We build whole-body force-feedback systems for rehabilitation clinics and training rooms. The hand section is missing: a five-finger force-feedback exoskeleton glove for the right hand.

1. Volume: 40 a year, in small lots.
2. Cost: at most 1,500 dollars a glove for parts, with all tooling paid off in the first year.
3. Force: 2 N at each of the five tips as a peak, and 1.4 N for four minutes on end.
4. Movement: every digit goes from straight to a full fist, the fingers spread, and the thumb can oppose them. Under power the hand opens or closes in half a second.
5. Measurement: bend and sideways angle of every digit, and the thumb's turn toward the palm, also while the drives are off. We also need to know which way the hand, forearm and upper arm point. Data goes to the host by radio.
6. Fit: hands that take a medium glove, with thumb tips up to 25 mm thick. It goes on without tools.
7. Mass: under 400 g as worn, without the supply. Leads must allow 60° of wrist bend.
8. Supply: our 5 V, 4 A pack, with an XT30 plug.
9. Our position tracker sits on the back of the hand. It needs a round seat 36 mm across and 2.5 mm deep, with an 11 mm centre boss bored 4 mm and a 2 mm pin hole 8.5 mm behind the centre.
10. Abuse: 10 N sideways at any tip, 1 N m against the end of any driven joint's travel, 100 N from a hand leaning on the back, and a 1 m drop.
11. Safety: a dead supply leaves the hand free. A helper can cut the drives by hand while measurement goes on. Nothing that a hand touches passes 60 °C.
12. You have an assembly bench and a small machine shop. Outside suppliers offer moulding, sheet metal, casting, turning, milling, printing in all common plastics, sewing, laser cutting and board assembly.

## Design

**A linkage that need not match a knuckle**

The force is small, but it has to reach five tips through a hand that spreads, curls and differs from wearer to wearer. I see three ways to do it.

A chain of hinges beside each finger joint must line up with three joints a finger, and everyone's lie elsewhere. Tendons from the forearm keep weight off the hand. But at 60° of wrist bend, with friction of 0.15 in the sheath, a tendon loses 15% of its pull, and the loss changes as the wrist moves. A tendon also only pulls.

So I stand a two-link arm on the back of the hand for each digit. A driven root link runs out to a peak, and a free outer link comes back down to a saddle on the nail. Only the tip is held, so the wearer's joints can lie where they like.

The outer link is free at both ends, so it pushes and pulls along its own length. The worst lever is the root link's full length. For the longest, 84 mm, 2 N needs 0.17 N m and 1.4 N needs 0.118 N m. A coreless sub-micro servo, 23.5 × 8 mm, gives 0.25 N m peak and 0.12 rated. A 100 mm link would need 0.14 N m for the steady force, which is too much. With a 68 mm outer link, 84 mm reaches 143 mm from the driven axis to the tip pivot. Index and ring get 80 mm, the little finger 76.

A stretched hand takes the root to −45° and a fist to 105°, so printed stops stand at −50° and 110°. That leaves 10° of the servo's 180° at each end. A 25-tooth spline sets the horn within 7.2° of true, so the yoke always stops the link before the servo's own end does.

**Keeping side load off a small servo**

The servo lies inside the root link and turns with it, while a yoke holds its horn. The simplest layout hangs the link on the servo's output. But 10 N sideways at 143 mm is 1.43 N m, and no output bush this small will take that.

So the link runs on two bearings of its own, 17.6 mm apart: a flanged F683 ball bearing on a fixed pin, and a hollow trunnion round the horn's hub in an acetal bush. Each takes 1.43 / 0.0176 = 81 N. On the bush that is 81 / (0.95 × 7.92) = 10.8 MPa, and acetal bears about 20 at rest. The servo floats in its pocket with 0.3 mm round it. A fork 18.5 mm from the axis takes its torque, 13.5 N at stall, and the output feels the same force back. The fork's 0.12 mm of play costs 0.4° of backlash in the drive. The flexion sensor sits on the fixed pin, so it doesn't see that play, and it still reads when the servo is limp.

The yoke comes out 28 mm wide, and I set the modules at a 32 mm pitch. That is wider than knuckles, and I pay for it below.

The trunnion's bracket and the yoke's cap are milled from 6061. The cap holds pin, bush and horn in one line. With the finger half curled I estimate 110 MPa in it from the side load, and nearly 190 at full reach, against a yield of 240. Printed nylon breaks near 45.

**Spread, and a thumb that rolls**

Each finger's yoke turns sideways on a 5 mm stainless shaft in an acetal bush under the box's front edge, unpowered. A 9 mm clip reaches past the 7 mm bush and over its boss, so a pull can't draw the bush out. A fin on the box stands in a notch of the yoke's hub and stops the swing. At full reach, 10 N gives 10 × 0.174 = 1.74 N m, about 274 N on 12.9 mm² of fin, or 21 MPa. The index's and little finger's yokes are cranked 6 mm inward. Without that, their 11.4 mm sensor boards would reach 53.7 mm from the middle, and the inside of the box ends at 50.2.

The thumb needs one more axis to oppose. Its module rides on an arm that rolls ±30° in the box's rear corner. An axis along the fingers would let the feedback force turn the arm away. I lay it across the hand, nearly along the linkage's pull, so that little of the force turns it and the bush's friction should hold most of that. The sixth swivel uses the same shaft, bush, clip and sensor as the other five.

**Forty a year**

Sixteen designs are nylon. Even at 2,000 dollars a mould, tooling would put 16 × 2,000 / 40 = 800 dollars on each glove, over half the budget. I print them all in PA12 powder, which needs no tooling and makes three lengths of root link as cheaply as one. Printed bores aren't round enough to run in, so the bores of swivels, ball bearings and hinges are reamed, and screw pilots are drilled at 1.35 mm. The yokes' seats for horn and bush are milled. Pins and shafts are turned from 303 bar, bushes from acetal. Servos, potentiometers, bearings, clips, connectors and the knitted glove are bought.

**Power and wires**

At stall a servo draws 0.8 A, so five take 4 A and leave nothing for the electronics. At 2 N each takes about 0.17 / 0.25 × 0.8 = 0.54 A, or 2.7 A for five. The controller therefore limits current, which also sets the force. The servo rail's enable runs through a slide switch in the box's side. Logic and sensors stay on.

Each module has one six-wire cable, tied to its link and at the box, or for the thumb at its arm, with a loop long enough for a fist. The fingers' spread sensors go in pairs to seven-way plugs, too wide for the six-way sockets that carry the servo rail. Three inertial sensors, in the hand box and in two small cases strapped to wrist and upper arm, tell which way the arm points.

**Building it**

Each module is built on the bench. Servo and bearing go into the link, then bracket, keeper and board. The servo is run to mid travel before its horn goes on. The pin is pushed in until the link has no end play, then locked, and four screws close cap and yoke. Finished finger modules go onto the base with one shaft and one clip each; the thumb's goes onto its arm first, and the arm onto the base. The hand plate, main board and lid follow, then the glove and straps. For repair a finger's module comes off in reverse: lid, main board and hand plate first, then its sensor, whose film of adhesive shears, its clip and its shaft.

**What holds and what doesn't**

- Volume: met, with no tooling to wait for.
- Cost: not costed; the parts must be priced against the 1,500 dollars before release. Printing, one servo type, one swivel six times over and unpowered side joints serve it.
- Force: the 2 N peak is met along the outer link, with 3 N at stall. Rated torque gives 1.43 N; holding it for four minutes, which I expect to bring the servo's case near 50 °C, is to be tested. Square to the nail it is less, by the cosine of the link's lean: with the index half closed that is 75°, and 2 N leaves 0.5 N. If the buyer needs the force square to the nail, this is a miss and the linkage must change; that answer isn't in yet.
- Movement: missed for the little finger, whose linkage may meet its peak stop up to 15° before that finger is straight. The others should reach straight and fist, the fingers spread, and roll and spread together let the thumb oppose; all of that is to be tested on real hands. Curled fingertips stay about 31 mm apart, the price of the wide modules, and in a full fist the outer link just touches the glove. Both stay open: the buyer must say whether so wide a fist will do, or the modules must get narrower, and the link's belly needs a deeper hollow. Before release, the little finger needs a slightly longer outer link as well as a fork cut back so that the peak folds further; with the fork alone, a short finger's saddle would meet its own stop on the outer link. The fork's strength, the saddle's room under the yoke and the root link's travel must then be checked. The model has neither change yet: it still shows the little finger with the shorter outer link and the uncut fork.
- Half a second: 150° at the servo's 500°/s is 0.30 s; to be tested under load.
- Measurement: met for sideways angles and thumb roll, with sensors that read without the drives and a radio. Direction has its three sensors, but the motors' magnets can disturb the hand's heading; that is to be tested with the drives running. The peak has no sensor, so each digit's bend is inferred from its root link's angle after calibration; how well is to be tested.
- Fit: the glove is a medium, and the straps and loops close by hook and loop, without tools: met. The tip loop still laps by 17 mm on a 25 mm thumb, but the saddle is curved for a 20 mm tip, so how it sits there is to be tested.
- Mass: not shown. 340 g is an estimate against the 400; all pieces, cables and straps must be added up from the model.
- Wrist: met; the leads have slack for 70°.
- Supply: met at 2 N on all five tips, through an XT30 socket. All five at stall would exceed the pack.
- Tracker seat: met, in the lid, 36 mm across and 2.5 deep, with boss, bore and pin hole as asked.
- Side force, end stops, leaning hand and drop: to be tested. The cap and the big eyes of the outer links are the places to watch. In those eyes 10 N at 68 mm presses 6 × 680 / (3.05 × 5.6²) = 43 MPa on nylon that breaks near 45. That is too close, so they must be made wider or bushed.
- Safety: there is no brake, but with a dead supply a finger must turn the servo's 250:1 gears back, and feels their friction. That this leaves the hand free isn't shown: the drag at the tip must be measured. If it holds the finger, the servo needs a lower ratio and a stronger motor, as the rated torque has almost nothing to spare. The switch cuts all five drives: met. A thermal switch lets a hot servo go limp; the touch temperature is to be tested.

design.py (build123d, millimetres) builds the pieces and their assembly, and ends with product, the parts list, where each made piece names the folder of its shop programs. Its other words: bodies: what moves as one, the first standing still; joins: how the copies of a body hold; joints: a tree, each at 0 in the pose drawn; stops: copies that meet at the end of a range; cables: drawn only; order: each copy with the way it comes from, and how far; show: about six seconds of the product at work; stands: false if it is held, hung or bolted down; mounted: what a wall, door or bench holds; slings: cloth or cord fast to two bodies; part_of: the larger machine; yearly: how many are made in a year; spec: the ratings, loads, sizes and flows of such a product; drives: what moves each axis; tools: tool points with their payload. Part 1 of 3:

FILE: design.py
"""Five-finger force-feedback exoskeleton glove for the right hand, with two arm trackers."""
import functools
import math
from collections import namedtuple

from build123d import *


# The hand's frame: X along the fingers, Y toward the thumb, Z out of the back of the hand, from the
# middle of the box's lower front edge. The glove is held palm up.
HAND = Pos(0, 0, 19) * Rot(180, 0, 0)
X, Y, Z = Vector(1, 0, 0), Vector(0, 1, 0), Vector(0, 0, 1)
CUT = Mode.SUBTRACT

# Screws and general fits
SCREW_D, SCREW_HEAD, SCREW_HEAD_H = 1.7, 3.2, 1.4  # thread-forming pan heads
SHORT, MEDIUM, LONG = 6, 8, 12  # their lengths; the first 1.3 is the point
PILOT, CLEAR, SPOT = 1.35, 2.0, 3.7  # the pilots are drilled
PLAY, LEAD = 0.2, 0.3

# Hand box
BOX_W, BOX_L, BOX_SIDE, BOX_REAR = 104, 60, 35, 52
BASE_H, WALL, FLOOR, LID_T = 16, 1.8, 2, 3
BOX_H = BASE_H + LID_T
LID_SCREWS = [(x, y) for y in (47, -47) for x in (-17.5, -33.8)]
LID_BOSS, LID_SPOT, LID_SPOT_H, LID_SCREW_L = 6.6, 5.2, 1.5, 16
INSERT_D, INSERT_L = 3.5, 6
SEAT_X, SEAT_D, SEAT_H, SEAT_BOSS, SEAT_HOLE, SEAT_FLOOR = -29, 36, 2.5, 11, 4, 2.2  # the lid's round seat
SEAT_PIN_X, SEAT_PIN = -37.5, 2  # a small hole behind the boss
BEVEL_W, BEVEL_H, VENT_X, VENT_Z = 6, 1.2, (-33, -12), (9.5, 13.5)  # the lid's sloping rear edges, and the slot in the thumb's side
CHAMFER = math.degrees(math.atan2(BOX_L - BOX_SIDE, (BOX_W - BOX_REAR) / 2))  # cut corners, from the rear wall

# Cables, their ties, and the anchors to which they are tied
CABLE_D, CABLE_Z, LEAD_D, WIRE_D, FINE_WIRE_D, LEAD_PITCH = 3.2, 12.6, 2.4, 0.8, 0.6, 2
ZIP_W, ZIP_T, TIE_HEAD, ANCHOR_L, ANCHOR_T, FOOT_REACH = 1.8, 0.8, 3, 5.6, 2.2, 7.5

# Swivel bearing, used six times; heights along its axis from the middle of the hub's yoke
HUB_R, HUB_LOW, HUB_TOP = 7.5, -6, 1.6
SHAFT_D, SHAFT_SEAT, SHAFT_RUN, SHAFT_KNURL = 5, 5.06, 4.92, 4  # the seat is knurled over this length
SENSOR_SHAFT, SHAFT_FLAT, SHAFT_CONE = 3.92, 1.48, 0.5  # the cone leads the flat into the sensor
KEY_D, KEY_H, KEY_FLAT = 7, 1.5, 2.7
KEYED = Rot(0, 0, 180)  # the flats face the wrist, which keeps the sensor's wiper off its track's gap
BUSH_SEAT, BUSH_D, FLANGE_D, FLANGE_H, BUSH_L = 7, 7.06, 9, 0.8, 7.6
BOSS_D, BOSS_LOW, BOSS_TOP = 11, 2.5, 9.9
GROOVE_D, GROOVE_W, CLIP_D, CLIP_MOUTH, CLIP_T, CLIP_Z = 4, 0.75, 9, 3.3, 0.7, 10.3  # DIN 6799; it reaches past the bush, over the boss
STOP_IN, STOP_OUT, STOP_LOW, NOTCH = 5.2, 8, -4, 130  # a fin stands in a notch of the hub

# Angle sensor: Murata SV01 pattern, 4 mm D bore, 3.5 over the flat
SENSOR_R, SENSOR_L, SENSOR_T, ROTOR_D, ROTOR_BORE, ROTOR_FLAT = 5.5, 6.5, 2.1, 6.5, 4, 1.5
SENSOR_PAD, SENSOR_PITCH, SENSOR_HOLE, ROTOR_LOW = 7.3, 2.5, 4.6, 0.15

# Each swivel's sensor has a small board that rides on its shaft, so that the bush alone carries the finger. A grommet in the
# board's forked tail keeps it from turning; it slides and gives as the shaft rocks, with under 2 N on the sensor
BOARD_T, BOARD_Z, SWIVEL_BOARD_W, SWIVEL_BOARD_L, SWIVEL_HOLE, SWIVEL_WIRES_X = 0.8, 11.3, 11.4, 16.6, 5.6, 10.2
GROMMET_D, GROMMET_GROOVE, GROMMET_BORE, GROMMET_LIP = 4.6, 3.2, 2, 1
TETHER_X, TETHER_D, TETHER_SLOT, TETHER_PLAY = 14, 2.2, 3, 0.5  # the pin in the grommet, and the fork round it
SENSOR_Z = BOARD_Z + BOARD_T
SHAFT_STEP, SHAFT_TOP = SENSOR_Z + ROTOR_LOW, SENSOR_Z + SENSOR_T  # the rotor sits on the step

# Yoke: origin on the flexion axis
PITCH, SWIVEL_X, YOKE_Z, REACH, CRANK = 32, -9.5, -6.5, 31, 6
YOKE_W, YOKE_IN, YOKE_REAR, YOKE_BAR, YOKE_FRONT, YOKE_LOW, YOKE_R = 28, 21, -15, -11.2, 11, -7.5, 1.6
ARM_T, ARM_Y = (YOKE_W - YOKE_IN) / 2, (YOKE_W + YOKE_IN) / 4
CAP_SCREWS = [(x, way * ARM_Y) for x in (-12.6, 8.6) for way in (1, -1)]
# The cap is aluminium and sits solid on the yoke. A rib between the screws deepens each arm, and a block under one holds the idler pin.
CAP_H, CAP_TOP, CAP_INSIDE_R, RIB_X, RIB_R, EDGE_ROUND = 4.6, 5.8, 2.2, (-10.4, 6.4), 1.5, 1
BLOCK_L, BLOCK_H, BLOCK_PLAY, SET_SCREW_D, SET_SCREW_L, SET_FLAT, SET_FLAT_W = 8, 4.8, 0.3, 1.6, 3, 1.75, 2
HORN_SQUEEZE, CAP_SLOT, YOKE_SLOT, NOSE_ROOM_R = 0.04, 1.1, 1.2, 2  # the horn's milled seats
IDLER_HEAD, IDLER_HEAD_H, IDLER_SPOT, IDLER_SPOT_H = 5.6, 0.5, 6.4, 0.4
IDLER_BORE, IDLER_SEAT, IDLER_STEP, IDLER_TIP, JOURNAL_RUN = 4, 3.98, -10.3, -5.3, 2.98
IDLER_NECK = IDLER_SPOT_H - YOKE_W / 2
SET_SCREW_Y = (IDLER_NECK - YOKE_IN / 2) / 2
BALL_BORE, BALL_D, BALL_W, BALL_FLANGE, BALL_FLANGE_W, BALL_RING = 3, 7, 2, 8.1, 0.5, 4.3  # flanged ball bearing F683

# Sub-micro servo, 23.5 x 8, without lugs; it lies in the root link with its output toward the thumb
SERVO_X0, SERVO_X1, SERVO_T, SERVO_Y0, SERVO_Y1 = -4, 19.5, 8, -5, 10.2
SERVO_BOSS, SERVO_NOSE, SPLINE_D, SPLINE_TEETH, SPLINE_END = 6, 10.7, 3.9, 25, 12.4  # fine teeth, so that the horn can be set with both stops inside the travel
SERVO_SCREWS, LEAD_X, LEAD_Z = (-6.3, 21.8), 16, 3
SERVO_MIDDLE = (SERVO_X0 + SERVO_X1) / 2
HORN_D, HORN_Y0, HORN_Y1, HORN_L, HORN_W, HORN_T, HORN_SPOT, HORN_FLOOR = 6, 10.9, 13.2, 8.8, 3.4, 1, 4.2, 12.9

# Root link: origin on the flexion axis, x toward the peak
LINK_W, ROOT_H, ROOT_TAIL, ROOT_STEP, PAD_Y, PAD_END = 10, 6.4, -8.6, 26.5, -7.2, 24.4
SERVO_FLOAT = 0.3  # round the servo in its printed pocket
POCKET = SERVO_T / 2 + SERVO_FLOAT
KEEPER_Y, KEEPER_T, KEEPER_R, KEEPER_PROUD = -2.2, 1.1, 2.5, 0.8
FORK_TOP, FORK_LOW, FORK_NOSE, FORK_GAP = 5.8, 3.5, 3.4, 6.4
MODULE_BOARD_T, MODULE_BOARD_W, MODULE_BOARD_X = 0.8, 12, (-6.5, 32)
MODULE_SCREW, MODULE_PEG, PEG_D, PEG_H, MODULE_SOCKET_X = (21.5, 2.6), (16, -3.6), 1.6, 1.5, 27
GAP_PAD, GAP_PAD_D, GAP_PAD_T = (10, -1.8), 4, 2.5  # leads the servo's heat to the board's thermal switch
FLEXION = (-50, 110)  # a stretched hand takes -45 and a fist 105; the yoke stops both ends, 10 degrees inside the servo's travel
# A chin under the yoke's bar meets the link's palm side; a ledge on it meets a tooth on the link's tail
CHIN_REACH, CHIN_REAR, TOOTH_ANGLE, TOOTH_RISE, TOOTH_ROOT, TOOTH_R, TOOTH_Y = 12, -13, 150, 2, 8, -YOKE_BAR - LEAD, KEEPER_Y - SPOT / 2

# The root link runs on two bearings of its own: the idler's ball bearing, and a hollow trunnion round the horn's hub, in a bush between yoke
# and cap. The trunnion's bracket bridges the servo, which hangs on its horn and gives torque only, through the fork at the bracket's front.
BRACKET_L, BRACKET_W, BRACKET_R, BRACKET_FOOT, BRACKET_WALL_L, BRACKET_OPEN = 32.3, 10.8, 3, 3, 22, (4, 16.5)
BRACKET_ROOM_L, BRACKET_ROOM_W, BRACKET_FORK, BRACKET_ROOM_R, BRACKET_HOLE = 24.5, 8.4, 8.1, 1.1, 1.8
WEB_R, WEB_REAR, WEB_Y0, WEB_Y1 = 5.2, -4.4, 10.3, 10.9
TRUNNION_D, TRUNNION_RUN, TRUNNION_BORE, TRUNNION_END = 8, 7.92, 6.3, 12.1
RING_D, RING_L, RING_LEAD, RING_RELIEF, RING_Y1 = 9.6, 1.25, 0.2, 0.2, HORN_Y1 - HORN_T  # the trunnion's bush
NOSE_ROOM, NOSE_ROOM_Y, SHOULDER_X = CAP_TOP + PLAY, WEB_Y1 + PLAY, (RING_D + TRUNNION_D) / 4

# Outer link: origin on the peak pin, x toward the tip pin, heel toward +z
OUTER_T, PEAK_R, EYE_R, HEEL_ANGLE, THROAT_ANGLE = 6, 3.2, 2.6, 62, 35
BELLY = 0.4  # the belly runs into the eye this far from the tip pin, and so passes the last knuckle in a fist
Outer = namedtuple("Outer", "length heel heel_r throat throat_r")
FINGER_LINK, THUMB_LINK = Outer(68, 33, 9, 27, 2), Outer(65, 34, 11, 21, 26)
INCLUDED = (20, 140)
Pin = namedtuple("Pin", "bore d run head")  # the fork's bore, the shank, the eye's bore
PEAK_PIN, TIP_PIN = Pin(3, 3.05, 3.15, 3.8), Pin(2, 2.05, 2.15, 3.4)
PIN_HEAD_H, PIN_KNURL, EYE_LEAD = 0.6, 1.7, 0.2  # knurled under the head

# Tip saddle and loop: origin on the tip pin, x along the finger
FINGER_R, FINGER_Z, GLOVE_T = 10, -20, 1
FINGERTIP_X, FINGER_END = -7, 18  # the finger's last joint and its end; the loop is tacked to the glove at this place
SADDLE_L, SADDLE_W, SADDLE_T, EAR_R = 14, 18, 2, 3.4
TIP_STOPS = (12, 231)  # of the link's back and belly; its chord turns to 248 degrees, and a fist with 250 degrees of curl takes 243
LOOP_W, TAPE_T = 8, 1
LOOP_R, LOOP_Z = FINGER_R + SADDLE_T / 2, FINGER_Z + SADDLE_T / 2
LOOP_TIGHT, LOOP_SHIFT, LOOP_STEP = 10.5, 0.3, 1.1  # the tape is drawn a quarter of a millimetre tight
LOOP_LAP, LOOP_TAIL = 150, 8  # on a thumb of 25 mm it still laps by 17

# Thumb arm: it carries the thumb's swivel, and rolls with the thumb on a sensed swivel of its own in the box's corner. That axis lies across
# the hand, along the pull of the thumb's linkage, so that the servo's force doesn't roll the arm away
ROLL_AT, ROLL_SWING, ROLL_GAP, ROLL_POST = Vector(-52, 38, 8), 60, 0.8, 4
ROLL = Location(Plane(ROLL_AT, x_dir=-X, z_dir=-Y))
THUMB = Pos(-84, 52, -15) * Rot(0, 0, 57) * Rot(0, 20, 0) * Rot(-55, 0, 0)
ARM_W, ARM_H, HEAD_W, EYE_Y, EYE_Z = 15, 10, 14.6, -18.4, 17.8
ARM_FROM = ROLL_AT + Vector(-4, 1, 0)
ARM_RUN = (THUMB * Pos(-5, -13, 5)).position - ARM_FROM
ARM = Location(Plane(ARM_FROM, x_dir=Z.cross(ARM_RUN), z_dir=ARM_RUN))
ARM_SLOTS, ARM_SLOT_L, ARM_SLOT_W, ARM_ANCHOR_H = [(-0.5, along) for along in (9, 21)], 4, 2.5, 4.6
ARM_ANCHOR = ARM * Pos(0, ARM_H / 2 + ARM_ANCHOR_H, 15) * Rot(-90, 0, 0)

Digit = namedtuple("Digit", "name swivel crank root outer fan swing spread flexion included nail")
DIGITS = [
    Digit("index", Pos(SWIVEL_X, 1.5 * PITCH - CRANK, YOKE_Z), CRANK, 80, FINGER_LINK, 10, 44, 12, 21, 69, 38),
    Digit("middle", Pos(SWIVEL_X, 0.5 * PITCH, YOKE_Z), 0, 84, FINGER_LINK, 5, 40, 8, 7, 57, 28),
    Digit("ring", Pos(SWIVEL_X, -0.5 * PITCH, YOKE_Z), 0, 80, FINGER_LINK, -5, 40, -22, -9, 23, 30),
    Digit("little", Pos(SWIVEL_X, CRANK - 1.5 * PITCH, YOKE_Z), -CRANK, 76, FINGER_LINK, -13, 50, -35, 21, 24, 52),
    Digit("thumb", THUMB, 0, 84, THUMB_LINK, -7, 66, 0, 7, 38, 66),
]
INDEX, MIDDLE, RING, LITTLE, THUMB_DIGIT = DIGITS
FINGERS = DIGITS[:4]
# The swivels' frames, turned with x along the tails of their sensors' boards
TAILS = [place * Rot(0, 0, angle) for place, angle in zip([*(d.swivel for d in DIGITS), ROLL], (-120, 180, 180, 120, -90, 180))]

# Main board and its sockets (Molex PicoBlade 1.25, Amass XT30)
MAIN_Z, MAIN_T, BOARD_GAP = 8.2, 1, 0.6
MAIN_TOP = MAIN_Z + MAIN_T
MAIN_SCREWS = [(-24, -38.5), (-24.8, 46.2), (-46, -22), (-46.5, 11.5), (-9.5, -6.8)]
MAIN_BAYS = [(-34.8, 22.6), (-24.8, 30.1), (-28, 33.1)]  # steps of the bay for the roll's swivel and for the spread sensors' wires
WAY, SOCKET_BACK, SOCKET_MOUTH, SOCKET_H, PLUG_END, PLUG_GRIP = 1.25, -1.05, 4.45, 3.5, 6.6, 0.04
MODULE_PORTS = [Pos(-32.5, (1.5 - k) * 10.6, MAIN_TOP) for k in range(4)]
REAR_PINS = -BOX_L + WALL + BOARD_GAP + SOCKET_MOUTH
THUMB_PORT, SPREAD_PORT, ARM_PORT = (Pos(REAR_PINS, y, MAIN_TOP) * Rot(0, 0, 180) for y in (17.5, 7, -15))
PAIR_PORTS = [Pos(-21, 38.2, MAIN_TOP) * Rot(0, 0, 180), Pos(-29.5, 22.8, MAIN_TOP) * Rot(0, 0, 90)]  # each for two fingers' spread sensors
ROLL_PORT = Pos(-49.8, 17.5, MAIN_TOP)
PAIR_WAYS = 7  # the middle way is empty: these plugs are too wide for the modules' six-way sockets, which carry the servo rail
SUPPLY_PORT = Pos(-(BOX_L + BOX_SIDE) / 2, -(BOX_W + BOX_REAR) / 4, MAIN_TOP) * Rot(0, 0, 180 + CHAMFER) * Pos(-WALL - BOARD_GAP, 0, 0)
WRIST_PORT = SUPPLY_PORT * Pos(-SOCKET_MOUTH, -11.5, 0)
LEAD_ANCHORS = [port * Pos(PLUG_END + FOOT_REACH, 0, SOCKET_H / 2 - 0.5) for port in (WRIST_PORT, ARM_PORT)]
XT_W, XT_H, XT_L, XT_PINS, XT_HOLE = 10.2, 5.2, 9.1, [(-13.1, -2.5), (-13.1, 2.5)], 1.9
SWITCH_L, SWITCH_W, KNOB, KNOB_L, THROW = 8.6, 4.4, 2, 4, 2
SWITCH = Pos((LID_SCREWS[0][0] + LID_SCREWS[1][0]) / 2, WALL + BOARD_GAP + SWITCH_W / 2 - BOX_W / 2, MAIN_TOP) * Rot(0, 0, 180)

# The module's board on its link: the servo's socket faces the back of the hand, the cable's the peak
ON_MODULE_BOARD = Pos(0, PAD_Y - MODULE_BOARD_T, 0) * Rot(90, 0, 0)
SERVO_PORT = Pos(LEAD_X, MODULE_BOARD_W / 2 - SOCKET_MOUTH, 0) * Rot(0, 0, 90)
LINK_ANCHOR = ON_MODULE_BOARD * Pos(MODULE_SOCKET_X + PLUG_END + 4, 0, SOCKET_H / 2)

# Hand plate, pad, palm strap and glove
PLATE_TOP, PLATE_T, PLATE_X, PLATE_W, PLATE_R, PAD_T = -13.5, 2.5, (-56, -6), 54, 5, 3
POSTS, POST_D, GUARD_W = [(-13.8, 0), (-50.5, -12), (-50.5, 20)], 6.6, 15.6
PALM_Y, PALM_W, PALM_H, STRAP_X, STRAP_W, TAPE_W = 3, 86, 32, -31.5, 25, 20
PALM_Z = PLATE_TOP - PLATE_T - PAD_T - PALM_H / 2
# Sections of the glove from cuff to knuckles: x, middle y, middle z, width, height
PALM = [(-104, 12, -38, 62, 45), (-92, 11, -38, 64, 44), (-78, 8, -38, 72, 40), (-62, 5, -36.5, 81, 35), (-46, PALM_Y, PALM_Z, PALM_W, PALM_H), (-32, PALM_Y, PALM_Z, PALM_W, PALM_H),
        (-18, PALM_Y, PALM_Z, PALM_W, PALM_H), (-7, 4, -36, 84, 30), (2, 7, -37, 76, 26), (8, 10, -37.5, 62, 18), (10, 11, -37.5, 48, 9)]
# Where each finger of the glove starts inside the palm, its heading there, and its radius
KNUCKLES = {"index": ((-20, 32, -35), (1, 0.1, -0.25), 11), "middle": ((-16, 11, -36), (1, 0.05, -0.15), 11), "ring": ((-16, -9, -35), (1, -0.35, 0), 10.5),
            "little": ((-30, -22, -35), (1, -0.55, -0.05), 10), "thumb": ((-84, 10, -40), (1, 0.8, -0.15), 15)}
BUCKLE, BUCKLE_L, BUCKLE_W, BUCKLE_BAR, BUCKLE_T = Pos(-69, -6, -18.7) * Rot(0, 3.5, 0), 16, 27, 3.5, 2.5  # on the glove's cuff

# Arm trackers: origin under the case, x toward the hand
CASE_L, CASE_W, CASE_H, CASE_WALL, CASE_FLOOR, CASE_LID = 34, 37, 12.4, 1.6, 4.2, 2
TUNNEL_Z, TUNNEL_H, EAR_W, EAR_L, EAR_T = 1, 1.8, 7, 28, 2.8
TRACKER_BOARD, TRACKER_BOARD_T, TRACKER_BOARD_Z = (29.6, 26), 1, 7.8
TRACKER_SCREWS, FACE, FACE_R, FACE_T = [(0, 9.5), (-3, -9.5)], (28, 29), 2.5, 0.5
TRACKER_PORT = Pos(3.5, 0, TRACKER_BOARD_Z + TRACKER_BOARD_T)  # inside the case
TRACKER_EXIT = Pos(CASE_L / 2 - CASE_WALL, 0, 11)  # where the lead passes the wall
WRIST = Pos(-117, 12, -15)
UPPER_ARM = Pos(-321, -56, -154) * Rot(0, 0, 73) * Rot(0, -64, 0) * Rot(180, 0, 0)
WRIST_W, WRIST_H, WRIST_R, UPPER_ARM_R, BAND_FLAT, BAND_R = 60, 45, 22, 40, 19, 11
TIE_X, TIE_D, TIE_W, TIE_Z = -19, 2.5, 62, -22.5


# ---- Shared features ----

def heading(degrees):
    return Vector(math.cos(math.radians(degrees)), math.sin(math.radians(degrees)))


def side(y):
    """A sketch plane across the hinge axes at y; it shows x and z, and extrudes toward -y."""
    return Plane((0, y, 0), x_dir=X, z_dir=-Y)


def hole(at, along, d, depth, **more):
    return dict(at=list(Vector(at)), along=list(Vector(along)), d=d, depth=depth, **more)


def rod(at, along, d, length):
    return Solid.make_cylinder(d / 2, length, Plane(at, z_dir=along))


def drilled(holes):
    """What drill, reamer, tap and countersink take out."""
    solids = [rod(h["at"], h["along"], h.get("ream", h.get("tap", h["d"])), h["depth"]) for h in holes]
    for h in (h for h in holes if "countersink" in h):
        solids.append(Solid.make_cone(h["countersink"] / 2, 0, h["countersink"] / 2, Plane(h["at"], z_dir=h["along"])))
    return solids


def pilot(at, along, engaged):
    return hole(at, along, PILOT, engaged + 0.6)


def reamed(at, along, d, depth, lead=LEAD):
    return hole(at, along, round(d - 0.2, 2), depth, ream=d, countersink=d + 2 * lead)


def turned(profile):
    """A solid of revolution about z from its (radius, z) corners."""
    with BuildPart() as part:
        with BuildSketch(Plane.XZ):
            Polygon(*profile, align=None)
        revolve(axis=Axis.Z)
    return part.part


def sector(inner, outer, angle, low, high):
    """A piece of a ring about z, centred on -x."""
    with BuildPart() as part:
        with BuildSketch(Plane.XZ.rotated((0, 0, 180 - angle / 2))):
            Polygon((inner, low), (outer, low), (outer, high), (inner, high), align=None)
        revolve(axis=Axis.Z, revolution_arc=angle)
    return part.part


def block(x0, x1, y0, y1, z0, z1):
    return Solid.make_box(x1 - x0, y1 - y0, z1 - z0, Plane((x0, y0, z0)))


def d_shape(d, flat):
    with BuildSketch() as sketch:
        Circle(d / 2)
        with Locations((flat + d / 2, 0)):
            Rectangle(d, d, mode=CUT)
    return sketch.sketch


def stop_notch():
    return sector(STOP_IN - LEAD, STOP_OUT + 1, NOTCH, STOP_LOW - 0.5, BOSS_LOW)


def key_recess():
    """The hub's keyed recess for its shaft's head, with the seat's lead-in."""
    with BuildPart() as key:
        extrude(Pos(0, 0, HUB_LOW) * KEYED * d_shape(KEY_D + 2 * PLAY, KEY_FLAT + PLAY), KEY_H)
        add(Solid.make_cone(SHAFT_D / 2 + LEAD, SHAFT_D / 2 - LEAD, 2 * LEAD, Plane.XY.offset(HUB_LOW + KEY_H)))
    return key.part


def stop_fin(swing):
    return sector(STOP_IN, STOP_OUT, NOTCH - swing, STOP_LOW, BOSS_LOW + 1)


def tether(low):
    """The pin for a swivel board's grommet, on a boss that rises from this height"""
    seat, top = BOARD_Z - GROMMET_LIP, SENSOR_Z + GROMMET_LIP + LEAD
    return Pos(TETHER_X, 0, 0) * turned([(0, low), (GROMMET_D / 2, low), (GROMMET_D / 2, seat), (TETHER_D / 2, seat), (TETHER_D / 2, top - LEAD), (TETHER_D / 2 - LEAD, top), (0, top)])


def seat_hole(place):
    """The reamed seat of a swivel's bush."""
    return reamed((place * Pos(0, 0, BOSS_LOW)).position, Plane(place).z_dir, BUSH_SEAT, BOSS_TOP - BOSS_LOW + 1)


def hub_hole(place):
    """The reamed seat of a swivel's shaft."""
    return reamed((place * Pos(0, 0, HUB_TOP)).position, -Plane(place).z_dir, SHAFT_D, HUB_TOP - HUB_LOW)


def window(ways):
    """The opening that a plug passes, in its socket's frame, with room for two nails behind its flange."""
    half = (ways - 1) * WAY / 2 + 1.8
    return block(SOCKET_MOUTH, SOCKET_MOUTH + 4, -half, half, -1.5, SOCKET_H + 1.5)


def anchor(d, depth):
    """A bar under a cable along x; it reaches down to the piece that carries it"""
    return block(-ANCHOR_L / 2, ANCHOR_L / 2, -d / 2, d / 2, -depth, -d / 2)


def tie_band(d, more=0.0):
    """The band that goes round such a cable and its bar; with more, the band's tunnel."""
    with BuildPart() as band:
        with BuildSketch(Plane.YZ):
            with Locations((0, -ANCHOR_T / 2)):
                SlotOverall(d + ANCHOR_T + 2 * (ZIP_T + more), d + 2 * (ZIP_T + more), rotation=90)
                SlotOverall(d + ANCHOR_T, d, rotation=90, mode=CUT)
        extrude(amount=ZIP_W / 2 + more, both=True)
    return band.part


# ---- Hand box ----

def box_outline(inset=0.0, notched=True):
    """Plan of the box. The base's rear corner at the thumb is notched for the thumb arm."""
    w, r, slope = BOX_W / 2, BOX_REAR / 2, math.tan(math.radians(CHAMFER))
    x, y = ROLL_AT.X + STOP_OUT + ROLL_GAP, ROLL_AT.Y - BOSS_LOW
    corner = [(x, r + (x + BOX_L) / slope), (x, y), ((y - r) * slope - BOX_L, y)] if notched else []
    with BuildSketch() as sketch:
        Polygon((0, -w), (0, w), (-BOX_SIDE, w), *corner, (-BOX_L, r), (-BOX_L, -r), (-BOX_SIDE, -w), align=None)
        if inset:
            offset(amount=-inset, kind=Kind.INTERSECTION)
        fillet([v for v in sketch.vertices() if v.X > -BOX_SIDE - 3 or v.Y < 0], max(2 - inset, 0.6))
    return sketch.sketch


BASE_HOLES = [
    *[seat_hole(d.swivel) for d in FINGERS], seat_hole(ROLL),
    *[pilot((x, y, MAIN_Z), -Z, SHORT) for x, y in MAIN_SCREWS],
]
OUTER_PORTS = [(THUMB_PORT, 6), (SPREAD_PORT, 3), (WRIST_PORT, 4), (ARM_PORT, 4)]


def make_base():
    with BuildPart() as base:
        extrude(box_outline(), BASE_H)
        add(ROLL * rod((0, 0, BOSS_LOW), Z, 2 * HUB_R, SHAFT_TOP - BOSS_LOW))
        extrude(Pos(0, 0, FLOOR) * box_outline(WALL), BASE_H, mode=CUT)
        # Bosses for the lid's screws and the main board
        add([rod((x, y, 0), Z, LID_BOSS, BASE_H) for x, y in LID_SCREWS])
        add([block(x - 1, x + 1, min(y, y * 1.08), max(y, y * 1.08), 0, BASE_H) for x, y in LID_SCREWS])
        add([rod((x, y, 0), Z, 5, MAIN_Z) for x, y in MAIN_SCREWS])
        # A beam across the floor, and the swivel bosses with their stop fins
        add(block(2 * SWIVEL_X + WALL, -WALL / 2, WALL / 2 - BOX_W / 2, BOX_W / 2 - WALL / 2, 0, YOKE_Z + BOSS_TOP))
        for d in FINGERS:
            add(d.swivel * rod((0, 0, BOSS_LOW), Z, BOSS_D, BOSS_TOP - BOSS_LOW))
            add(d.swivel * Rot(0, 0, d.fan) * stop_fin(d.swing))
            add(d.swivel * Rot(0, 0, d.fan) * sector(4, STOP_OUT, NOTCH - d.swing, BOSS_LOW, 1 - YOKE_Z))
        add([place * tether(FLOOR - YOKE_Z) for place in TAILS[:4]])
        # The roll's boss, which a web ties to the floor; its stop fin, the room for its sensor's board, and a post for that board's grommet
        add([ROLL * rod((0, 0, BOSS_LOW), Z, 2 * HUB_R, BOSS_TOP - BOSS_LOW), ROLL * stop_fin(ROLL_SWING)])
        add(TAILS[5] * block(0, HUB_R + ROLL_GAP, -ROLL_AT.Z, 0, BOSS_LOW, BOSS_TOP))
        add(ROLL * rod((0, 0, BOSS_TOP), Z, SWIVEL_BOARD_W + 2 * TETHER_PLAY - PLAY, SHAFT_TOP - BOSS_TOP), mode=CUT)
        add(TAILS[5] * block(0, TETHER_X + GROMMET_D / 2 + PLAY, -ROLL_AT.Z, GROMMET_D / 2 + PLAY, BOSS_TOP - ROLL_POST, BOSS_TOP))
        add(TAILS[5] * tether(BOSS_TOP - 1))
        # Two feet with anchors take the pull of the trackers' leads off their plugs
        for place in LEAD_ANCHORS:
            height = place.position.Z
            add([place * block(-FOOT_REACH - 0.5, ANCHOR_L / 2, -3, 3, -height, 4 - height), place * anchor(LEAD_D, height)])
            add(place * tie_band(LEAD_D, LEAD), mode=CUT)
        with BuildSketch(side(BOX_W / 2)):
            with Locations((sum(VENT_X) / 2, sum(VENT_Z) / 2)):
                RectangleRounded(VENT_X[1] - VENT_X[0], VENT_Z[1] - VENT_Z[0], 1)
        extrude(amount=WALL, mode=CUT)
        # Ways for the four module cables, the plugs and the stop switch
        for port in MODULE_PORTS:
            add(rod((1, port.position.Y, CABLE_Z), -X, CABLE_D + 0.6, WALL + 2), mode=CUT)
            add(Pos(0, port.position.Y, CABLE_Z) * block(-WALL - 1, 1, -CABLE_D / 2 - LEAD, CABLE_D / 2 + LEAD, 0, BASE_H), mode=CUT)
        add([port * window(ways) for port, ways in OUTER_PORTS], mode=CUT)
        add(SUPPLY_PORT * block(0, 4, -XT_W / 2 - 0.5, XT_W / 2 + 0.5, -0.4, XT_H + 0.4), mode=CUT)
        add(SWITCH * block(-KNOB - 0.4, KNOB + 0.4, SWITCH_W / 2, SWITCH_W + 2, 0.8, BASE_H), mode=CUT)
        # Holes
        for x, y in LID_SCREWS:
            add([rod((x, y, 0), Z, INSERT_D, INSERT_L), rod((x, y, 0), Z, 2.9, BASE_H)], mode=CUT)
        for x, y in POSTS:
            add([rod((x, y, 0), Z, CLEAR, FLOOR), rod((x, y, 0), Z, 4 + 2 * PLAY, 0.7), rod((x, y, FLOOR), Z, SPOT, FLOOR)], mode=CUT)
        add(drilled(BASE_HOLES), mode=CUT)
    return base.part


def make_lid():
    """Built in place on the base."""
    with BuildPart() as lid:
        extrude(Pos(0, 0, BASE_H) * box_outline(notched=False), LID_T)
        chamfer(lid.edges().group_by(Axis.Z)[-1], 0.6)
        corner = Vector(-(BOX_L + BOX_SIDE) / 2, (BOX_W + BOX_REAR) / 4)
        for x, y, turn in ((-BOX_L, 0, 0), (corner.X, corner.Y, -CHAMFER), (corner.X, -corner.Y, CHAMFER)):
            with BuildSketch(Plane(Pos(x, y, BOX_H) * Rot(0, 0, turn) * Rot(90, 0, 0))):
                Polygon((-BEVEL_W, -2 * BEVEL_H), (BEVEL_W, 0), (-BEVEL_W, 0), align=None)
            extrude(amount=BOX_REAR, both=True, mode=CUT)
        # Lip inside the base's wall, and the hollow within it
        extrude(Pos(0, 0, BASE_H) * box_outline(WALL + LEAD), -1)
        extrude(Pos(0, 0, BASE_H - 1) * box_outline(WALL + LEAD + 1.2), 2, mode=CUT)
        add([block(-5, 0, -22, 22, BASE_H - 1, BASE_H), ROLL * rod((0, 0, 0), Z, 2 * (HUB_R + LEAD), BOSS_TOP + LEAD)], mode=CUT)
        for x, y in LID_SCREWS:
            add(rod((x, y, BASE_H), Z, LID_BOSS + 2, 1.2))
            add(rod((x, y, BASE_H), -Z, LID_BOSS + 1.6, 1), mode=CUT)
        add(rod((SEAT_X, 0, BOX_H - SEAT_H - SEAT_FLOOR), Z, SEAT_D + 3, SEAT_H + 1))
        # Round seat with its boss
        add(rod((SEAT_X, 0, BOX_H), -Z, SEAT_D, SEAT_H), mode=CUT)
        add(Pos(SEAT_X, 0, BOX_H) * turned([(0, -SEAT_H), (SEAT_BOSS / 2, -SEAT_H), (SEAT_BOSS / 2, -0.5), (SEAT_BOSS / 2 - 0.5, 0), (0, 0)]))
        add([rod((SEAT_X, 0, BOX_H), -Z, SEAT_HOLE, SEAT_H), rod((SEAT_PIN_X, 0, BOX_H - SEAT_H), -Z, SEAT_PIN, SEAT_FLOOR / 2)], mode=CUT)
        # Tongue that closes the switch's slot
        add(SWITCH * block(-KNOB - 0.15, KNOB + 0.15, SWITCH_W / 2 + BOARD_GAP, SWITCH_W / 2 + BOARD_GAP + WALL, SWITCH_W - 0.8, BASE_H - MAIN_TOP))
        for x, y in LID_SCREWS:
            add([rod((x, y, BOX_H), -Z, LID_SPOT, LID_SPOT_H), rod((x, y, BOX_H), -Z, 2.9, LID_T + 1)], mode=CUT)
    return lid.part


HAND_PLATE_HOLES = [pilot((x, y, 0.5), -Z, MEDIUM - FLOOR + 0.5) for x, y in POSTS]


def hand_plate_outline():
    with BuildSketch() as sketch:
        with Locations((sum(PLATE_X) / 2, PALM_Y)):
            RectangleRounded(PLATE_X[1] - PLATE_X[0], PLATE_W, PLATE_R)
    return sketch.sketch


def make_hand_plate():
    """Carries the box above the knuckles; the palm strap runs between its posts"""
    with BuildPart() as plate:
        with BuildSketch(Plane.XY.offset(PLATE_TOP)):
            add(hand_plate_outline())
            # A bar keeps the glove out of the four swivels
            with Locations((SWIVEL_X, 0)):
                SlotOverall(3 * PITCH - 2 * CRANK + GUARD_W, GUARD_W, rotation=90)
        extrude(amount=-PLATE_T)
        fillet(plate.edges().filter_by(Plane.XY), PLATE_T / 2 - 0.15)
        for x, y in POSTS:
            add(Pos(x, y, 0) * turned([(0, PLATE_TOP), (POST_D / 2 + 0.5, PLATE_TOP), (POST_D / 2, PLATE_TOP + 1.5), (POST_D / 2, 0), (2, 0), (1.8, 0.5), (0, 0.5)]))
        add(block(POSTS[1][0] - 1, POSTS[1][0] + 1, POSTS[1][1], POSTS[2][1], PLATE_TOP, -LEAD))
        with BuildSketch(Plane.XY.offset(PLATE_TOP)):
            with GridLocations(1, 22, 1, 2):
                with Locations((STRAP_X, PALM_Y)):
                    RectangleRounded(19, 16, 4)
        extrude(amount=-PLATE_T, mode=CUT)
        add(drilled(HAND_PLATE_HOLES), mode=CUT)
    return plate.part


def make_pad():
    with BuildPart() as pad:
        extrude(hand_plate_outline(), PAD_T)
    return pad.part


def make_thumb_arm():
    """Built in place: a hub on the roll axis, a slotted bar, and a head with the thumb's swivel."""
    with BuildPart() as arm:
        with BuildSketch(Plane(ARM)):
            RectangleRounded(ARM_W, ARM_H, 2)
        extrude(amount=ARM_RUN.length)
        with BuildSketch(Plane(THUMB * Pos(0, 0, BOSS_LOW))):
            with Locations((0, -6)):
                RectangleRounded(HEAD_W, 27, 6)
        extrude(amount=BOSS_TOP - BOSS_LOW)
        with BuildSketch(Plane(ARM * Rot(90, 0, 0))):
            with Locations(*ARM_SLOTS):
                SlotOverall(ARM_SLOT_L, ARM_SLOT_W, rotation=90)
        extrude(amount=ARM_H / 2, both=True, mode=CUT)
        add(ARM_ANCHOR * anchor(CABLE_D, ARM_ANCHOR_H + 1))
        add(ARM_ANCHOR * tie_band(CABLE_D, LEAD), mode=CUT)
        # Room for the yoke's hub, the yoke as it swings toward the fingers, and the sensor's board
        add(THUMB * rod((0, 0, BOSS_LOW), -Z, 2 * STOP_OUT + 1, 12), mode=CUT)
        inward = THUMB * Rot(0, 0, THUMB_DIGIT.fan - THUMB_DIGIT.swing / 2) * Pos(REACH, 0, 0)
        add(inward * block(YOKE_REAR - 0.8, YOKE_FRONT, -YOKE_W / 2 - 0.8, YOKE_W / 2, YOKE_LOW - 1, CAP_H + SCREW_HEAD_H + 0.6), mode=CUT)
        add(THUMB * block(-16, 12, -22, 9, BOSS_TOP, BOSS_TOP + 9), mode=CUT)
        # Room for the box's boss; a hub like a yoke's, and the way in for its shaft
        add(ROLL * rod((0, 0, HUB_TOP), Z, 2 * (HUB_R + ROLL_GAP), BOSS_TOP), mode=CUT)
        add(ROLL * rod((0, 0, HUB_LOW), Z, 2 * HUB_R, HUB_TOP - HUB_LOW))
        add([ROLL * stop_notch(), ROLL * key_recess(), ROLL * rod((0, 0, HUB_LOW), -Z, BOSS_D, ARM_W)], mode=CUT)
        add(THUMB * Rot(0, 0, THUMB_DIGIT.fan) * stop_fin(THUMB_DIGIT.swing))
        # Two guards stand clear of the sensor's board and take a knock on it; its grommet's pin
        add(TAILS[4] * block(-SWIVEL_BOARD_W / 2 - 1.7, -CLIP_D / 2 - TETHER_PLAY, -3, 3, BOSS_TOP - 1, SENSOR_Z))
        add(TAILS[4] * block(TETHER_X - 6, TETHER_X - GROMMET_D / 2 - LEAD, -HEAD_W / 2, HEAD_W / 2, BOSS_TOP - 1, SENSOR_Z))
        add(TAILS[4] * block(-SWIVEL_BOARD_W / 2 - TETHER_PLAY, TETHER_X, -SWIVEL_BOARD_W / 2 - TETHER_PLAY, SWIVEL_BOARD_W / 2 + TETHER_PLAY, BOARD_Z - TETHER_PLAY, SENSOR_Z), mode=CUT)
        add(TAILS[4] * block(0, TETHER_X, -4, 4, BOSS_TOP, BOARD_Z), mode=CUT)
        add(TAILS[4] * tether(BOSS_TOP - 1))
        # Eye that takes the pull off the board's wires
        with BuildSketch(Plane(THUMB * Pos(0, EYE_Y, EYE_Z) * Rot(90, 0, 0))):
            with Locations((0, -4)):
                RectangleRounded(8, 13, 2.5)
            SlotOverall(3 * WIRE_D + 2 * LEAD, 1.6, mode=CUT)
        extrude(amount=1, both=True)
        add(drilled(THUMB_ARM_HOLES), mode=CUT)
    return arm.part


THUMB_ARM_HOLES = [seat_hole(THUMB), hub_hole(ROLL)]


# ---- Swivel ----

SHAFT_PROFILE = [
    (0, HUB_LOW), (KEY_D / 2 - LEAD, HUB_LOW), (KEY_D / 2, HUB_LOW + LEAD), (KEY_D / 2, HUB_LOW + KEY_H), (SHAFT_SEAT / 2, HUB_LOW + KEY_H),
    (SHAFT_SEAT / 2, HUB_TOP - LEAD), (SHAFT_RUN / 2, HUB_TOP), (SHAFT_RUN / 2, CLIP_Z), (GROOVE_D / 2, CLIP_Z), (GROOVE_D / 2, CLIP_Z + GROOVE_W),
    (SHAFT_RUN / 2, CLIP_Z + GROOVE_W), (SHAFT_RUN / 2, SHAFT_STEP - LEAD), (SHAFT_RUN / 2 - LEAD, SHAFT_STEP), (SENSOR_SHAFT / 2, SHAFT_STEP),
    (SENSOR_SHAFT / 2, SHAFT_TOP - SHAFT_CONE), (SENSOR_SHAFT / 2 - SHAFT_CONE, SHAFT_TOP), (0, SHAFT_TOP)]


def make_swivel_shaft():
    """Its head's flat keys it to the hub; the flat at its tip turns the angle sensor"""
    with BuildPart() as shaft:
        add(turned(SHAFT_PROFILE))
        add(block(KEY_FLAT, KEY_D, -KEY_D, KEY_D, HUB_LOW, HUB_LOW + KEY_H), mode=CUT)
        add(block(SHAFT_FLAT, KEY_D, -KEY_D, KEY_D, SHAFT_STEP, SHAFT_TOP), mode=CUT)
    return shaft.part


BUSH_PROFILE = [(0, -FLANGE_H), (FLANGE_D / 2, -FLANGE_H), (FLANGE_D / 2, 0), (BUSH_D / 2, 0), (BUSH_D / 2, BUSH_L - 2 * LEAD), (BUSH_D / 2 - LEAD, BUSH_L), (0, BUSH_L)]


def make_bush():
    """Origin where its flange meets the boss"""
    with BuildPart() as bush:
        add(turned(BUSH_PROFILE))
        add(drilled([reamed((0, 0, -FLANGE_H), Z, SHAFT_D, BUSH_L + FLANGE_H)]), mode=CUT)
    return bush.part


def make_clip():
    jaw, throat = CLIP_MOUTH / 2, GROOVE_D / 2 - PLAY
    with BuildPart() as clip:
        with BuildSketch():
            Circle(CLIP_D / 2)
            Circle(GROOVE_D / 2, mode=CUT)
            Polygon((0, jaw), (0, -jaw), (throat, -jaw), (CLIP_D / 2, -SHAFT_D / 2), (CLIP_D / 2, SHAFT_D / 2), (throat, jaw), align=None, mode=CUT)
        extrude(amount=CLIP_T)
    return clip.part


def make_sensor():
    with BuildPart() as sensor:
        with BuildSketch():
            Circle(SENSOR_R)
            Rectangle(SENSOR_L, 2 * SENSOR_R, align=(Align.MIN, Align.CENTER))
            Circle(ROTOR_D / 2 + 0.05, mode=CUT)
        extrude(amount=SENSOR_T)
        add(rod((0, 0, 0.5), Z, ROTOR_D + 2.1, 1.1), mode=CUT)
        with BuildSketch():
            with Locations((SENSOR_PAD - LEAD, 0)):
                with GridLocations(1, SENSOR_PITCH, 1, 3):
                    Rectangle(1.6, 0.9)
        extrude(amount=LEAD)
    return sensor.part


def make_sensor_rotor():
    with BuildPart() as rotor:
        add([rod((0, 0, ROTOR_LOW), Z, ROTOR_D, SENSOR_T - ROTOR_LOW), rod((0, 0, 0.55), Z, ROTOR_D + 2, 1)])
        extrude(d_shape(ROTOR_BORE, ROTOR_FLAT), SENSOR_T, mode=CUT)
    return rotor.part


def make_grommet():
    """Origin on the underside of the board in its groove."""
    lip, top = GROMMET_D / 2, BOARD_T + GROMMET_LIP
    with BuildPart() as grommet:
        add(turned([(GROMMET_BORE / 2, -GROMMET_LIP), (lip, -GROMMET_LIP), (lip, 0), (GROMMET_GROOVE / 2, 0), (GROMMET_GROOVE / 2, BOARD_T), (lip, BOARD_T), (lip, top), (GROMMET_BORE / 2, top)]))
    return grommet.part


# ---- Yoke ----

def yoke_outline():
    with BuildSketch() as sketch:
        with Locations(((YOKE_REAR + YOKE_FRONT) / 2, 0)):
            Rectangle(YOKE_FRONT - YOKE_REAR, YOKE_W)
        with Locations((YOKE_BAR, 0)):
            Rectangle(YOKE_W, YOKE_IN, align=(Align.MIN, Align.CENTER), mode=CUT)
        fillet([v for v in sketch.vertices() if abs(v.X - YOKE_BAR) > 1], YOKE_R)
    return sketch.sketch


def mouth(x, y, width):
    """The lead-in round a slot in the parting face of yoke and cap, from the flexion axis to x"""
    with BuildPart() as lead_in:
        with BuildSketch():
            with Locations((x / 2, y)):
                SlotCenterToCenter(abs(x), width + 2 * LEAD)
        extrude(amount=LEAD, taper=45)
        mirror(about=Plane.XY)
    return lead_in.part


def horn_seat(slot):
    """Half in the yoke and half in its cap: a round for the horn's hub, open so that a driver reaches its screw, and a slot for its arm"""
    with BuildPart() as seat:
        add(rod((0, 0, 0), Y, HORN_D, YOKE_W))
        with BuildSketch():
            with Locations((-HORN_L / 2, HORN_Y1 - HORN_T / 2)):
                SlotCenterToCenter(HORN_L, slot)
        extrude(amount=HORN_W / 2, both=True)
        add(mouth(-HORN_L, HORN_Y1 - HORN_T / 2, slot))
    return seat.part


def trunnion_seat(deeper=0.0):
    """Half in the yoke and half in its cap: the seat of the trunnion's bush, and room for the bracket's web"""
    with BuildPart() as seat:
        add([rod((0, 0, 0), Y, RING_D, RING_Y1 + deeper), mouth(SHOULDER_X, RING_Y1 + deeper - LEAD, 2 * LEAD)])
        with BuildSketch():
            with Locations((0, NOSE_ROOM_Y - NOSE_ROOM_R)):
                SlotCenterToCenter(2 * WEB_R, 2 * NOSE_ROOM_R)
        extrude(amount=NOSE_ROOM, both=True)
    return seat.part


def flexion_stops():
    """The chin's front face ends flexion, and its ledge extension; the link's tail swings past the rest of it"""
    along, palm, ledge = heading(-FLEXION[1]), heading(-FLEXION[1] - 90) * ROOT_H, TOOTH_ANGLE - FLEXION[0]
    nose, low = heading(ledge) * (ROOT_H / math.cos(math.radians(ledge + FLEXION[1] - 270))), palm + along * CHIN_REACH
    with BuildPart() as stops:
        with BuildSketch(side(LINK_W / 2)):
            Polygon((YOKE_REAR, YOKE_LOW + EDGE_ROUND), (CHIN_REAR, low.Y), low, nose, (YOKE_BAR, 0), (YOKE_REAR, 0), align=None)
            Circle(-YOKE_BAR, mode=CUT)
        extrude(amount=LINK_W / 2 - PAD_Y)
        with BuildSketch(side(TOOTH_Y - LEAD)):
            Polygon(heading(ledge) * -CHIN_REAR, (CHIN_REAR, low.Y), low, nose, align=None)
        extrude(amount=TOOTH_Y - LEAD - PAD_Y)
    return stops.part


def yoke_holes(crank):
    return [hub_hole(Pos(-REACH, -crank, 0)), *[pilot((x, y, 0), -Z, -YOKE_LOW) for x, y in CAP_SCREWS]]

def make_yoke(crank=0):
    """The outer two are cranked, so that their sensors lie inside the box."""
    hub = Pos(-REACH, -crank, 0)
    with BuildPart() as yoke:
        extrude(yoke_outline(), YOKE_LOW)
        fillet(yoke.edges().group_by(Axis.Z)[0], EDGE_ROUND)
        with BuildSketch(Plane.XY.offset(HUB_LOW)):
            Polygon((-REACH + 2, -crank - 6), (YOKE_REAR + 1, -11), (YOKE_REAR + 1, 11), (-REACH + 2, -crank + 6), align=None)
        extrude(amount=-HUB_LOW)
        add(hub * rod((0, 0, HUB_LOW), Z, 2 * HUB_R, HUB_TOP - HUB_LOW))
        add([hub * stop_notch(), hub * key_recess()], mode=CUT)
        add(flexion_stops())
        # The seat is a little shallow, so that the yoke presses the horn into the cap
        add(Pos(0, 0, HORN_SQUEEZE) * horn_seat(YOKE_SLOT), mode=CUT)
        # The cap's shoulder alone backs the bush
        add(trunnion_seat(RING_RELIEF), mode=CUT)
        # The notch leads the cap's block in, and brings the cap's holes over their pilots
        with BuildSketch(side(0)):
            Rectangle(BLOCK_L + BLOCK_PLAY, BLOCK_H + PLAY, align=(Align.CENTER, Align.MAX))
            Trapezoid(BLOCK_L + BLOCK_PLAY + 2 * LEAD, LEAD, 45, rotation=180, align=(Align.CENTER, Align.MIN))
        extrude(amount=YOKE_W, mode=CUT)
        add(drilled(yoke_holes(crank)), mode=CUT)
    return yoke.part


def make_index_yoke():
    return make_yoke(INDEX.crank)


def make_little_yoke():
    return make_yoke(LITTLE.crank)


def peg(at, along):
    return Location(Plane(at, z_dir=along)) * turned([(0, 0), (PEG_D / 2, 0), (PEG_D / 2, PEG_H - LEAD), (PEG_D / 2 - LEAD, PEG_H), (0, PEG_H)])


SET_SCREW_HOLE = hole((0, SET_SCREW_Y, -BLOCK_H), Z, 1.25, BLOCK_H, tap=SET_SCREW_D, tap_depth=BLOCK_H - 1)


def make_yoke_cap():
    """It holds the idler pin, the trunnion's bush and the horn in one line."""
    with BuildPart() as cap:
        with BuildSketch() as outline:
            add(yoke_outline())
            fillet([v for v in outline.vertices() if abs(v.X - YOKE_BAR) < PLAY], CAP_INSIDE_R)
        extrude(amount=CAP_H)
        with BuildSketch(Plane.XY.offset(CAP_H)):
            with Locations(*[(sum(RIB_X) / 2, way * ARM_Y) for way in (1, -1)]):
                RectangleRounded(RIB_X[1] - RIB_X[0], ARM_T, RIB_R)
        extrude(amount=CAP_TOP - CAP_H)
        fillet(cap.edges().group_by(Axis.Z)[-1], EDGE_ROUND)
        add(block(-BLOCK_L / 2, BLOCK_L / 2, -YOKE_W / 2, -YOKE_IN / 2, -BLOCK_H, 0))
        add([horn_seat(CAP_SLOT), trunnion_seat()], mode=CUT)
        add(rod((0, -YOKE_W / 2, 0), Y, IDLER_SPOT, IDLER_SPOT_H), mode=CUT)
        add(drilled([reamed((0, IDLER_NECK, 0), Y, IDLER_BORE, ARM_T, EYE_LEAD), SET_SCREW_HOLE]), mode=CUT)
        add([rod((x, y, 0), Z, CLEAR, CAP_H) for x, y in CAP_SCREWS], mode=CUT)
    return cap.part


# The idler pin's own z runs from the cap's outer face inward; its flats face the palm, which keeps the sensor's wiper off its track's gap
IDLER = Location(Plane((0, 0, 0), x_dir=-Z, z_dir=Y))
# Its head stands clear of the cap: the pin is pushed in until its shoulder takes up the link's end play, and the set screw holds it there
IDLER_UNDER, IDLER_END = IDLER_NECK - PLAY, PAD_Y
IDLER_BACK = IDLER_UNDER - IDLER_HEAD_H
IDLER_PROFILE = [
    (0, IDLER_BACK), (IDLER_HEAD / 2 - PLAY, IDLER_BACK), (IDLER_HEAD / 2, IDLER_BACK + PLAY), (IDLER_HEAD / 2, IDLER_UNDER), (IDLER_SEAT / 2, IDLER_UNDER),
    (IDLER_SEAT / 2, IDLER_STEP - PLAY), (SENSOR_SHAFT / 2, IDLER_STEP), (SENSOR_SHAFT / 2, IDLER_END - PLAY), (SENSOR_SHAFT / 2 - PLAY, IDLER_END),
    (JOURNAL_RUN / 2, IDLER_END), (JOURNAL_RUN / 2, IDLER_TIP - LEAD), (JOURNAL_RUN / 2 - LEAD, IDLER_TIP), (0, IDLER_TIP)]


def make_idler_pin():
    """One flat takes the set screw, the other holds the flexion sensor's rotor"""
    with BuildPart() as pin:
        add(turned(IDLER_PROFILE))
        add(block(SET_FLAT, IDLER_HEAD, -IDLER_HEAD, IDLER_HEAD, SET_SCREW_Y - SET_FLAT_W / 2, SET_SCREW_Y + SET_FLAT_W / 2), mode=CUT)
        add(block(SHAFT_FLAT, IDLER_HEAD, -IDLER_HEAD, IDLER_HEAD, IDLER_STEP, IDLER_END), mode=CUT)
    return pin.part


def make_bearing_outer():
    """Origin on the flange's face."""
    with BuildPart() as ring:
        add(turned([(BALL_RING / 2 + 0.05, 0), (BALL_FLANGE / 2, 0), (BALL_FLANGE / 2, BALL_FLANGE_W), (BALL_D / 2, BALL_FLANGE_W), (BALL_D / 2, BALL_W), (BALL_RING / 2 + 0.05, BALL_W)]))
    return ring.part


def make_bearing_inner():
    with BuildPart() as ring:
        add(turned([(BALL_BORE / 2, 0), (BALL_RING / 2, 0), (BALL_RING / 2, BALL_W), (BALL_BORE / 2, BALL_W)]))
    return ring.part


def bracket_room():
    """The servo's room in its bracket: free round the output, and narrowing to the fork that takes its torque"""
    rear, front = SERVO_MIDDLE - BRACKET_ROOM_L / 2, SERVO_MIDDLE + BRACKET_ROOM_L / 2
    with BuildSketch() as sketch:
        Polygon((rear, -BRACKET_ROOM_W / 2), (front, -BRACKET_FORK / 2), (front, BRACKET_FORK / 2), (rear, BRACKET_ROOM_W / 2), align=None)
        fillet(sketch.vertices(), BRACKET_ROOM_R)
    return sketch.sketch


def make_trunnion_bracket():
    """In the root link's frame."""
    seat, journal = LINK_W / 2, TRUNNION_RUN / 2
    with BuildPart() as bracket:
        with BuildSketch(side(seat + BRACKET_FOOT)):
            with Locations((SERVO_MIDDLE, 0)):
                RectangleRounded(BRACKET_L, BRACKET_W, BRACKET_R)
        extrude(amount=BRACKET_FOOT)
        with BuildSketch(side(SERVO_Y1)):
            with Locations((SERVO_MIDDLE, 0)):
                Rectangle(BRACKET_WALL_L, BRACKET_W)
        extrude(amount=SERVO_Y1 - seat)
        # The web over the servo's nose, and the trunnion on it
        extrude(side(WEB_Y1) * Rot(0, 0, 180) * d_shape(2 * WEB_R, -WEB_REAR), WEB_Y1 - SERVO_Y1)
        add(Rot(-90, 0, 0) * turned([(0, WEB_Y1), (journal, WEB_Y1), (journal, TRUNNION_END - EYE_LEAD), (journal - EYE_LEAD, TRUNNION_END), (0, TRUNNION_END)]))
        extrude(side(WEB_Y0) * bracket_room(), WEB_Y0, mode=CUT)
        add(block(*BRACKET_OPEN, seat, SERVO_Y1, -BRACKET_W, 0), mode=CUT)
        add([rod((0, 0, 0), Y, TRUNNION_BORE, TRUNNION_END), *(rod((x, seat, 0), Y, BRACKET_HOLE, BRACKET_FOOT) for x in SERVO_SCREWS)], mode=CUT)
    return bracket.part


def make_trunnion_bush():
    """Origin on the end that faces the bracket's web and takes its thrust"""
    with BuildPart() as bush:
        with BuildSketch():
            Circle(RING_D / 2)
            Circle(TRUNNION_D / 2, mode=CUT)
        extrude(amount=RING_L)
        chamfer(bush.edges().group_by(Axis.Z)[-1].sort_by(SortBy.RADIUS)[-1], RING_LEAD)
    return bush.part


def make_gap_pad():
    """Drawn as cut; the board squeezes it by an eighth against the servo."""
    with BuildPart() as pad:
        add(rod((0, 0, 0), Z, GAP_PAD_D, GAP_PAD_T))
    return pad.part


# ---- Servo ----

def spline_teeth(d):
    with BuildSketch() as sketch:
        Polygon(*[heading(k * 180 / SPLINE_TEETH) * (d / 2 - 0.22 * (k % 2)) for k in range(2 * SPLINE_TEETH)], align=None)
    return sketch.sketch


def make_servo():
    middle, length = SERVO_MIDDLE, SERVO_X1 - SERVO_X0
    with BuildPart() as servo:
        with BuildSketch(side(SERVO_Y1)):
            with Locations((middle, 0)):
                RectangleRounded(length, SERVO_T, 1)
        extrude(amount=SERVO_Y1 - SERVO_Y0)
        chamfer(servo.edges().group_by(Axis.Y)[-1], 0.4)
        for seam in (SERVO_Y0 + 2.5, SERVO_Y1 - 1.4):
            with BuildSketch(side(seam)):
                with Locations((middle, 0)):
                    Rectangle(length + 2, SERVO_T + 2)
                    RectangleRounded(length - 0.4, SERVO_T - 0.4, 0.8, mode=CUT)
            extrude(amount=PLAY, mode=CUT)
        add(rod((0, SERVO_Y1, 0), Y, SERVO_BOSS, SERVO_NOSE - SERVO_Y1))
        add(rod((0, SERVO_NOSE, 0), -Y, SPLINE_D + 0.06, 6), mode=CUT)
    return servo.part


def make_servo_output():
    with BuildPart() as output:
        add(rod((0, SERVO_NOSE - 5.95, 0), Y, SPLINE_D, HORN_Y0 - SERVO_NOSE + 5.95))
        extrude(side(SPLINE_END) * spline_teeth(SPLINE_D), SPLINE_END - HORN_Y0)
        add(rod((0, SPLINE_END, 0), -Y, 2, 4.5), mode=CUT)
    return output.part


def make_horn():
    with BuildPart() as horn:
        add(rod((0, HORN_Y0, 0), Y, HORN_D, HORN_Y1 - HORN_Y0))
        with BuildSketch(side(HORN_Y1)):
            with Locations((-HORN_L / 2, 0)):
                SlotOverall(HORN_L, HORN_W)
            with Locations((-5, 0), (-7.2, 0)):
                Circle(0.5, mode=CUT)
        extrude(amount=HORN_T)
        extrude(side(SPLINE_END) * spline_teeth(SPLINE_D), SPLINE_END - HORN_Y0, mode=CUT)
        add([rod((0, HORN_Y0, 0), Y, 2.2, 3), rod((0, HORN_FLOOR, 0), Y, HORN_SPOT, HORN_T)], mode=CUT)
    return horn.part


# ---- Links ----

def hinge_slot(first, last, eye, waist=None):
    """The room of an eye whose two edges turn as far as these headings; the slot's faces stop them. The last edge may pass nearer the pin."""
    a, b = heading(first - 90) * eye + heading(first), heading(last + 90) * (waist or eye) + heading(last)
    with BuildSketch() as sketch:
        Polygon(a, a + heading(first) * 20, heading((first + last) / 2) * 30, b + heading(last) * 20, b, align=None)
        Circle(eye + LEAD)
    return sketch.sketch


def fork_hole(pin, x=0):
    return reamed((x, LINK_W / 2, 0), -Y, pin.bore, LINK_W + 1, EYE_LEAD)


def ledge_room():
    """What link and keeper give up behind the tooth, for the yoke's ledge"""
    with BuildPart() as room:
        with BuildSketch(side(TOOTH_Y)):
            Polygon((0, 0), *(heading(a) * 3 * TOOTH_R for a in (TOOTH_ANGLE, 210, 270)), align=None)
            Circle(TOOTH_ROOT, mode=CUT)
        extrude(amount=TOOTH_Y - PAD_Y)
    return room.part


def root_holes(length):
    return [
        fork_hole(PEAK_PIN, length), reamed((0, PAD_Y + BALL_FLANGE_W, 0), Y, BALL_D, BALL_W, EYE_LEAD),
        *[pilot((x, KEEPER_Y, -POCKET), Z, SHORT - KEEPER_T) for x in SERVO_SCREWS],
        *[pilot((x, LINK_W / 2, 0), -Y, MEDIUM - BRACKET_FOOT) for x in SERVO_SCREWS],
        pilot((MODULE_SCREW[0], PAD_Y, MODULE_SCREW[1]), Y, SHORT - MODULE_BOARD_T)]
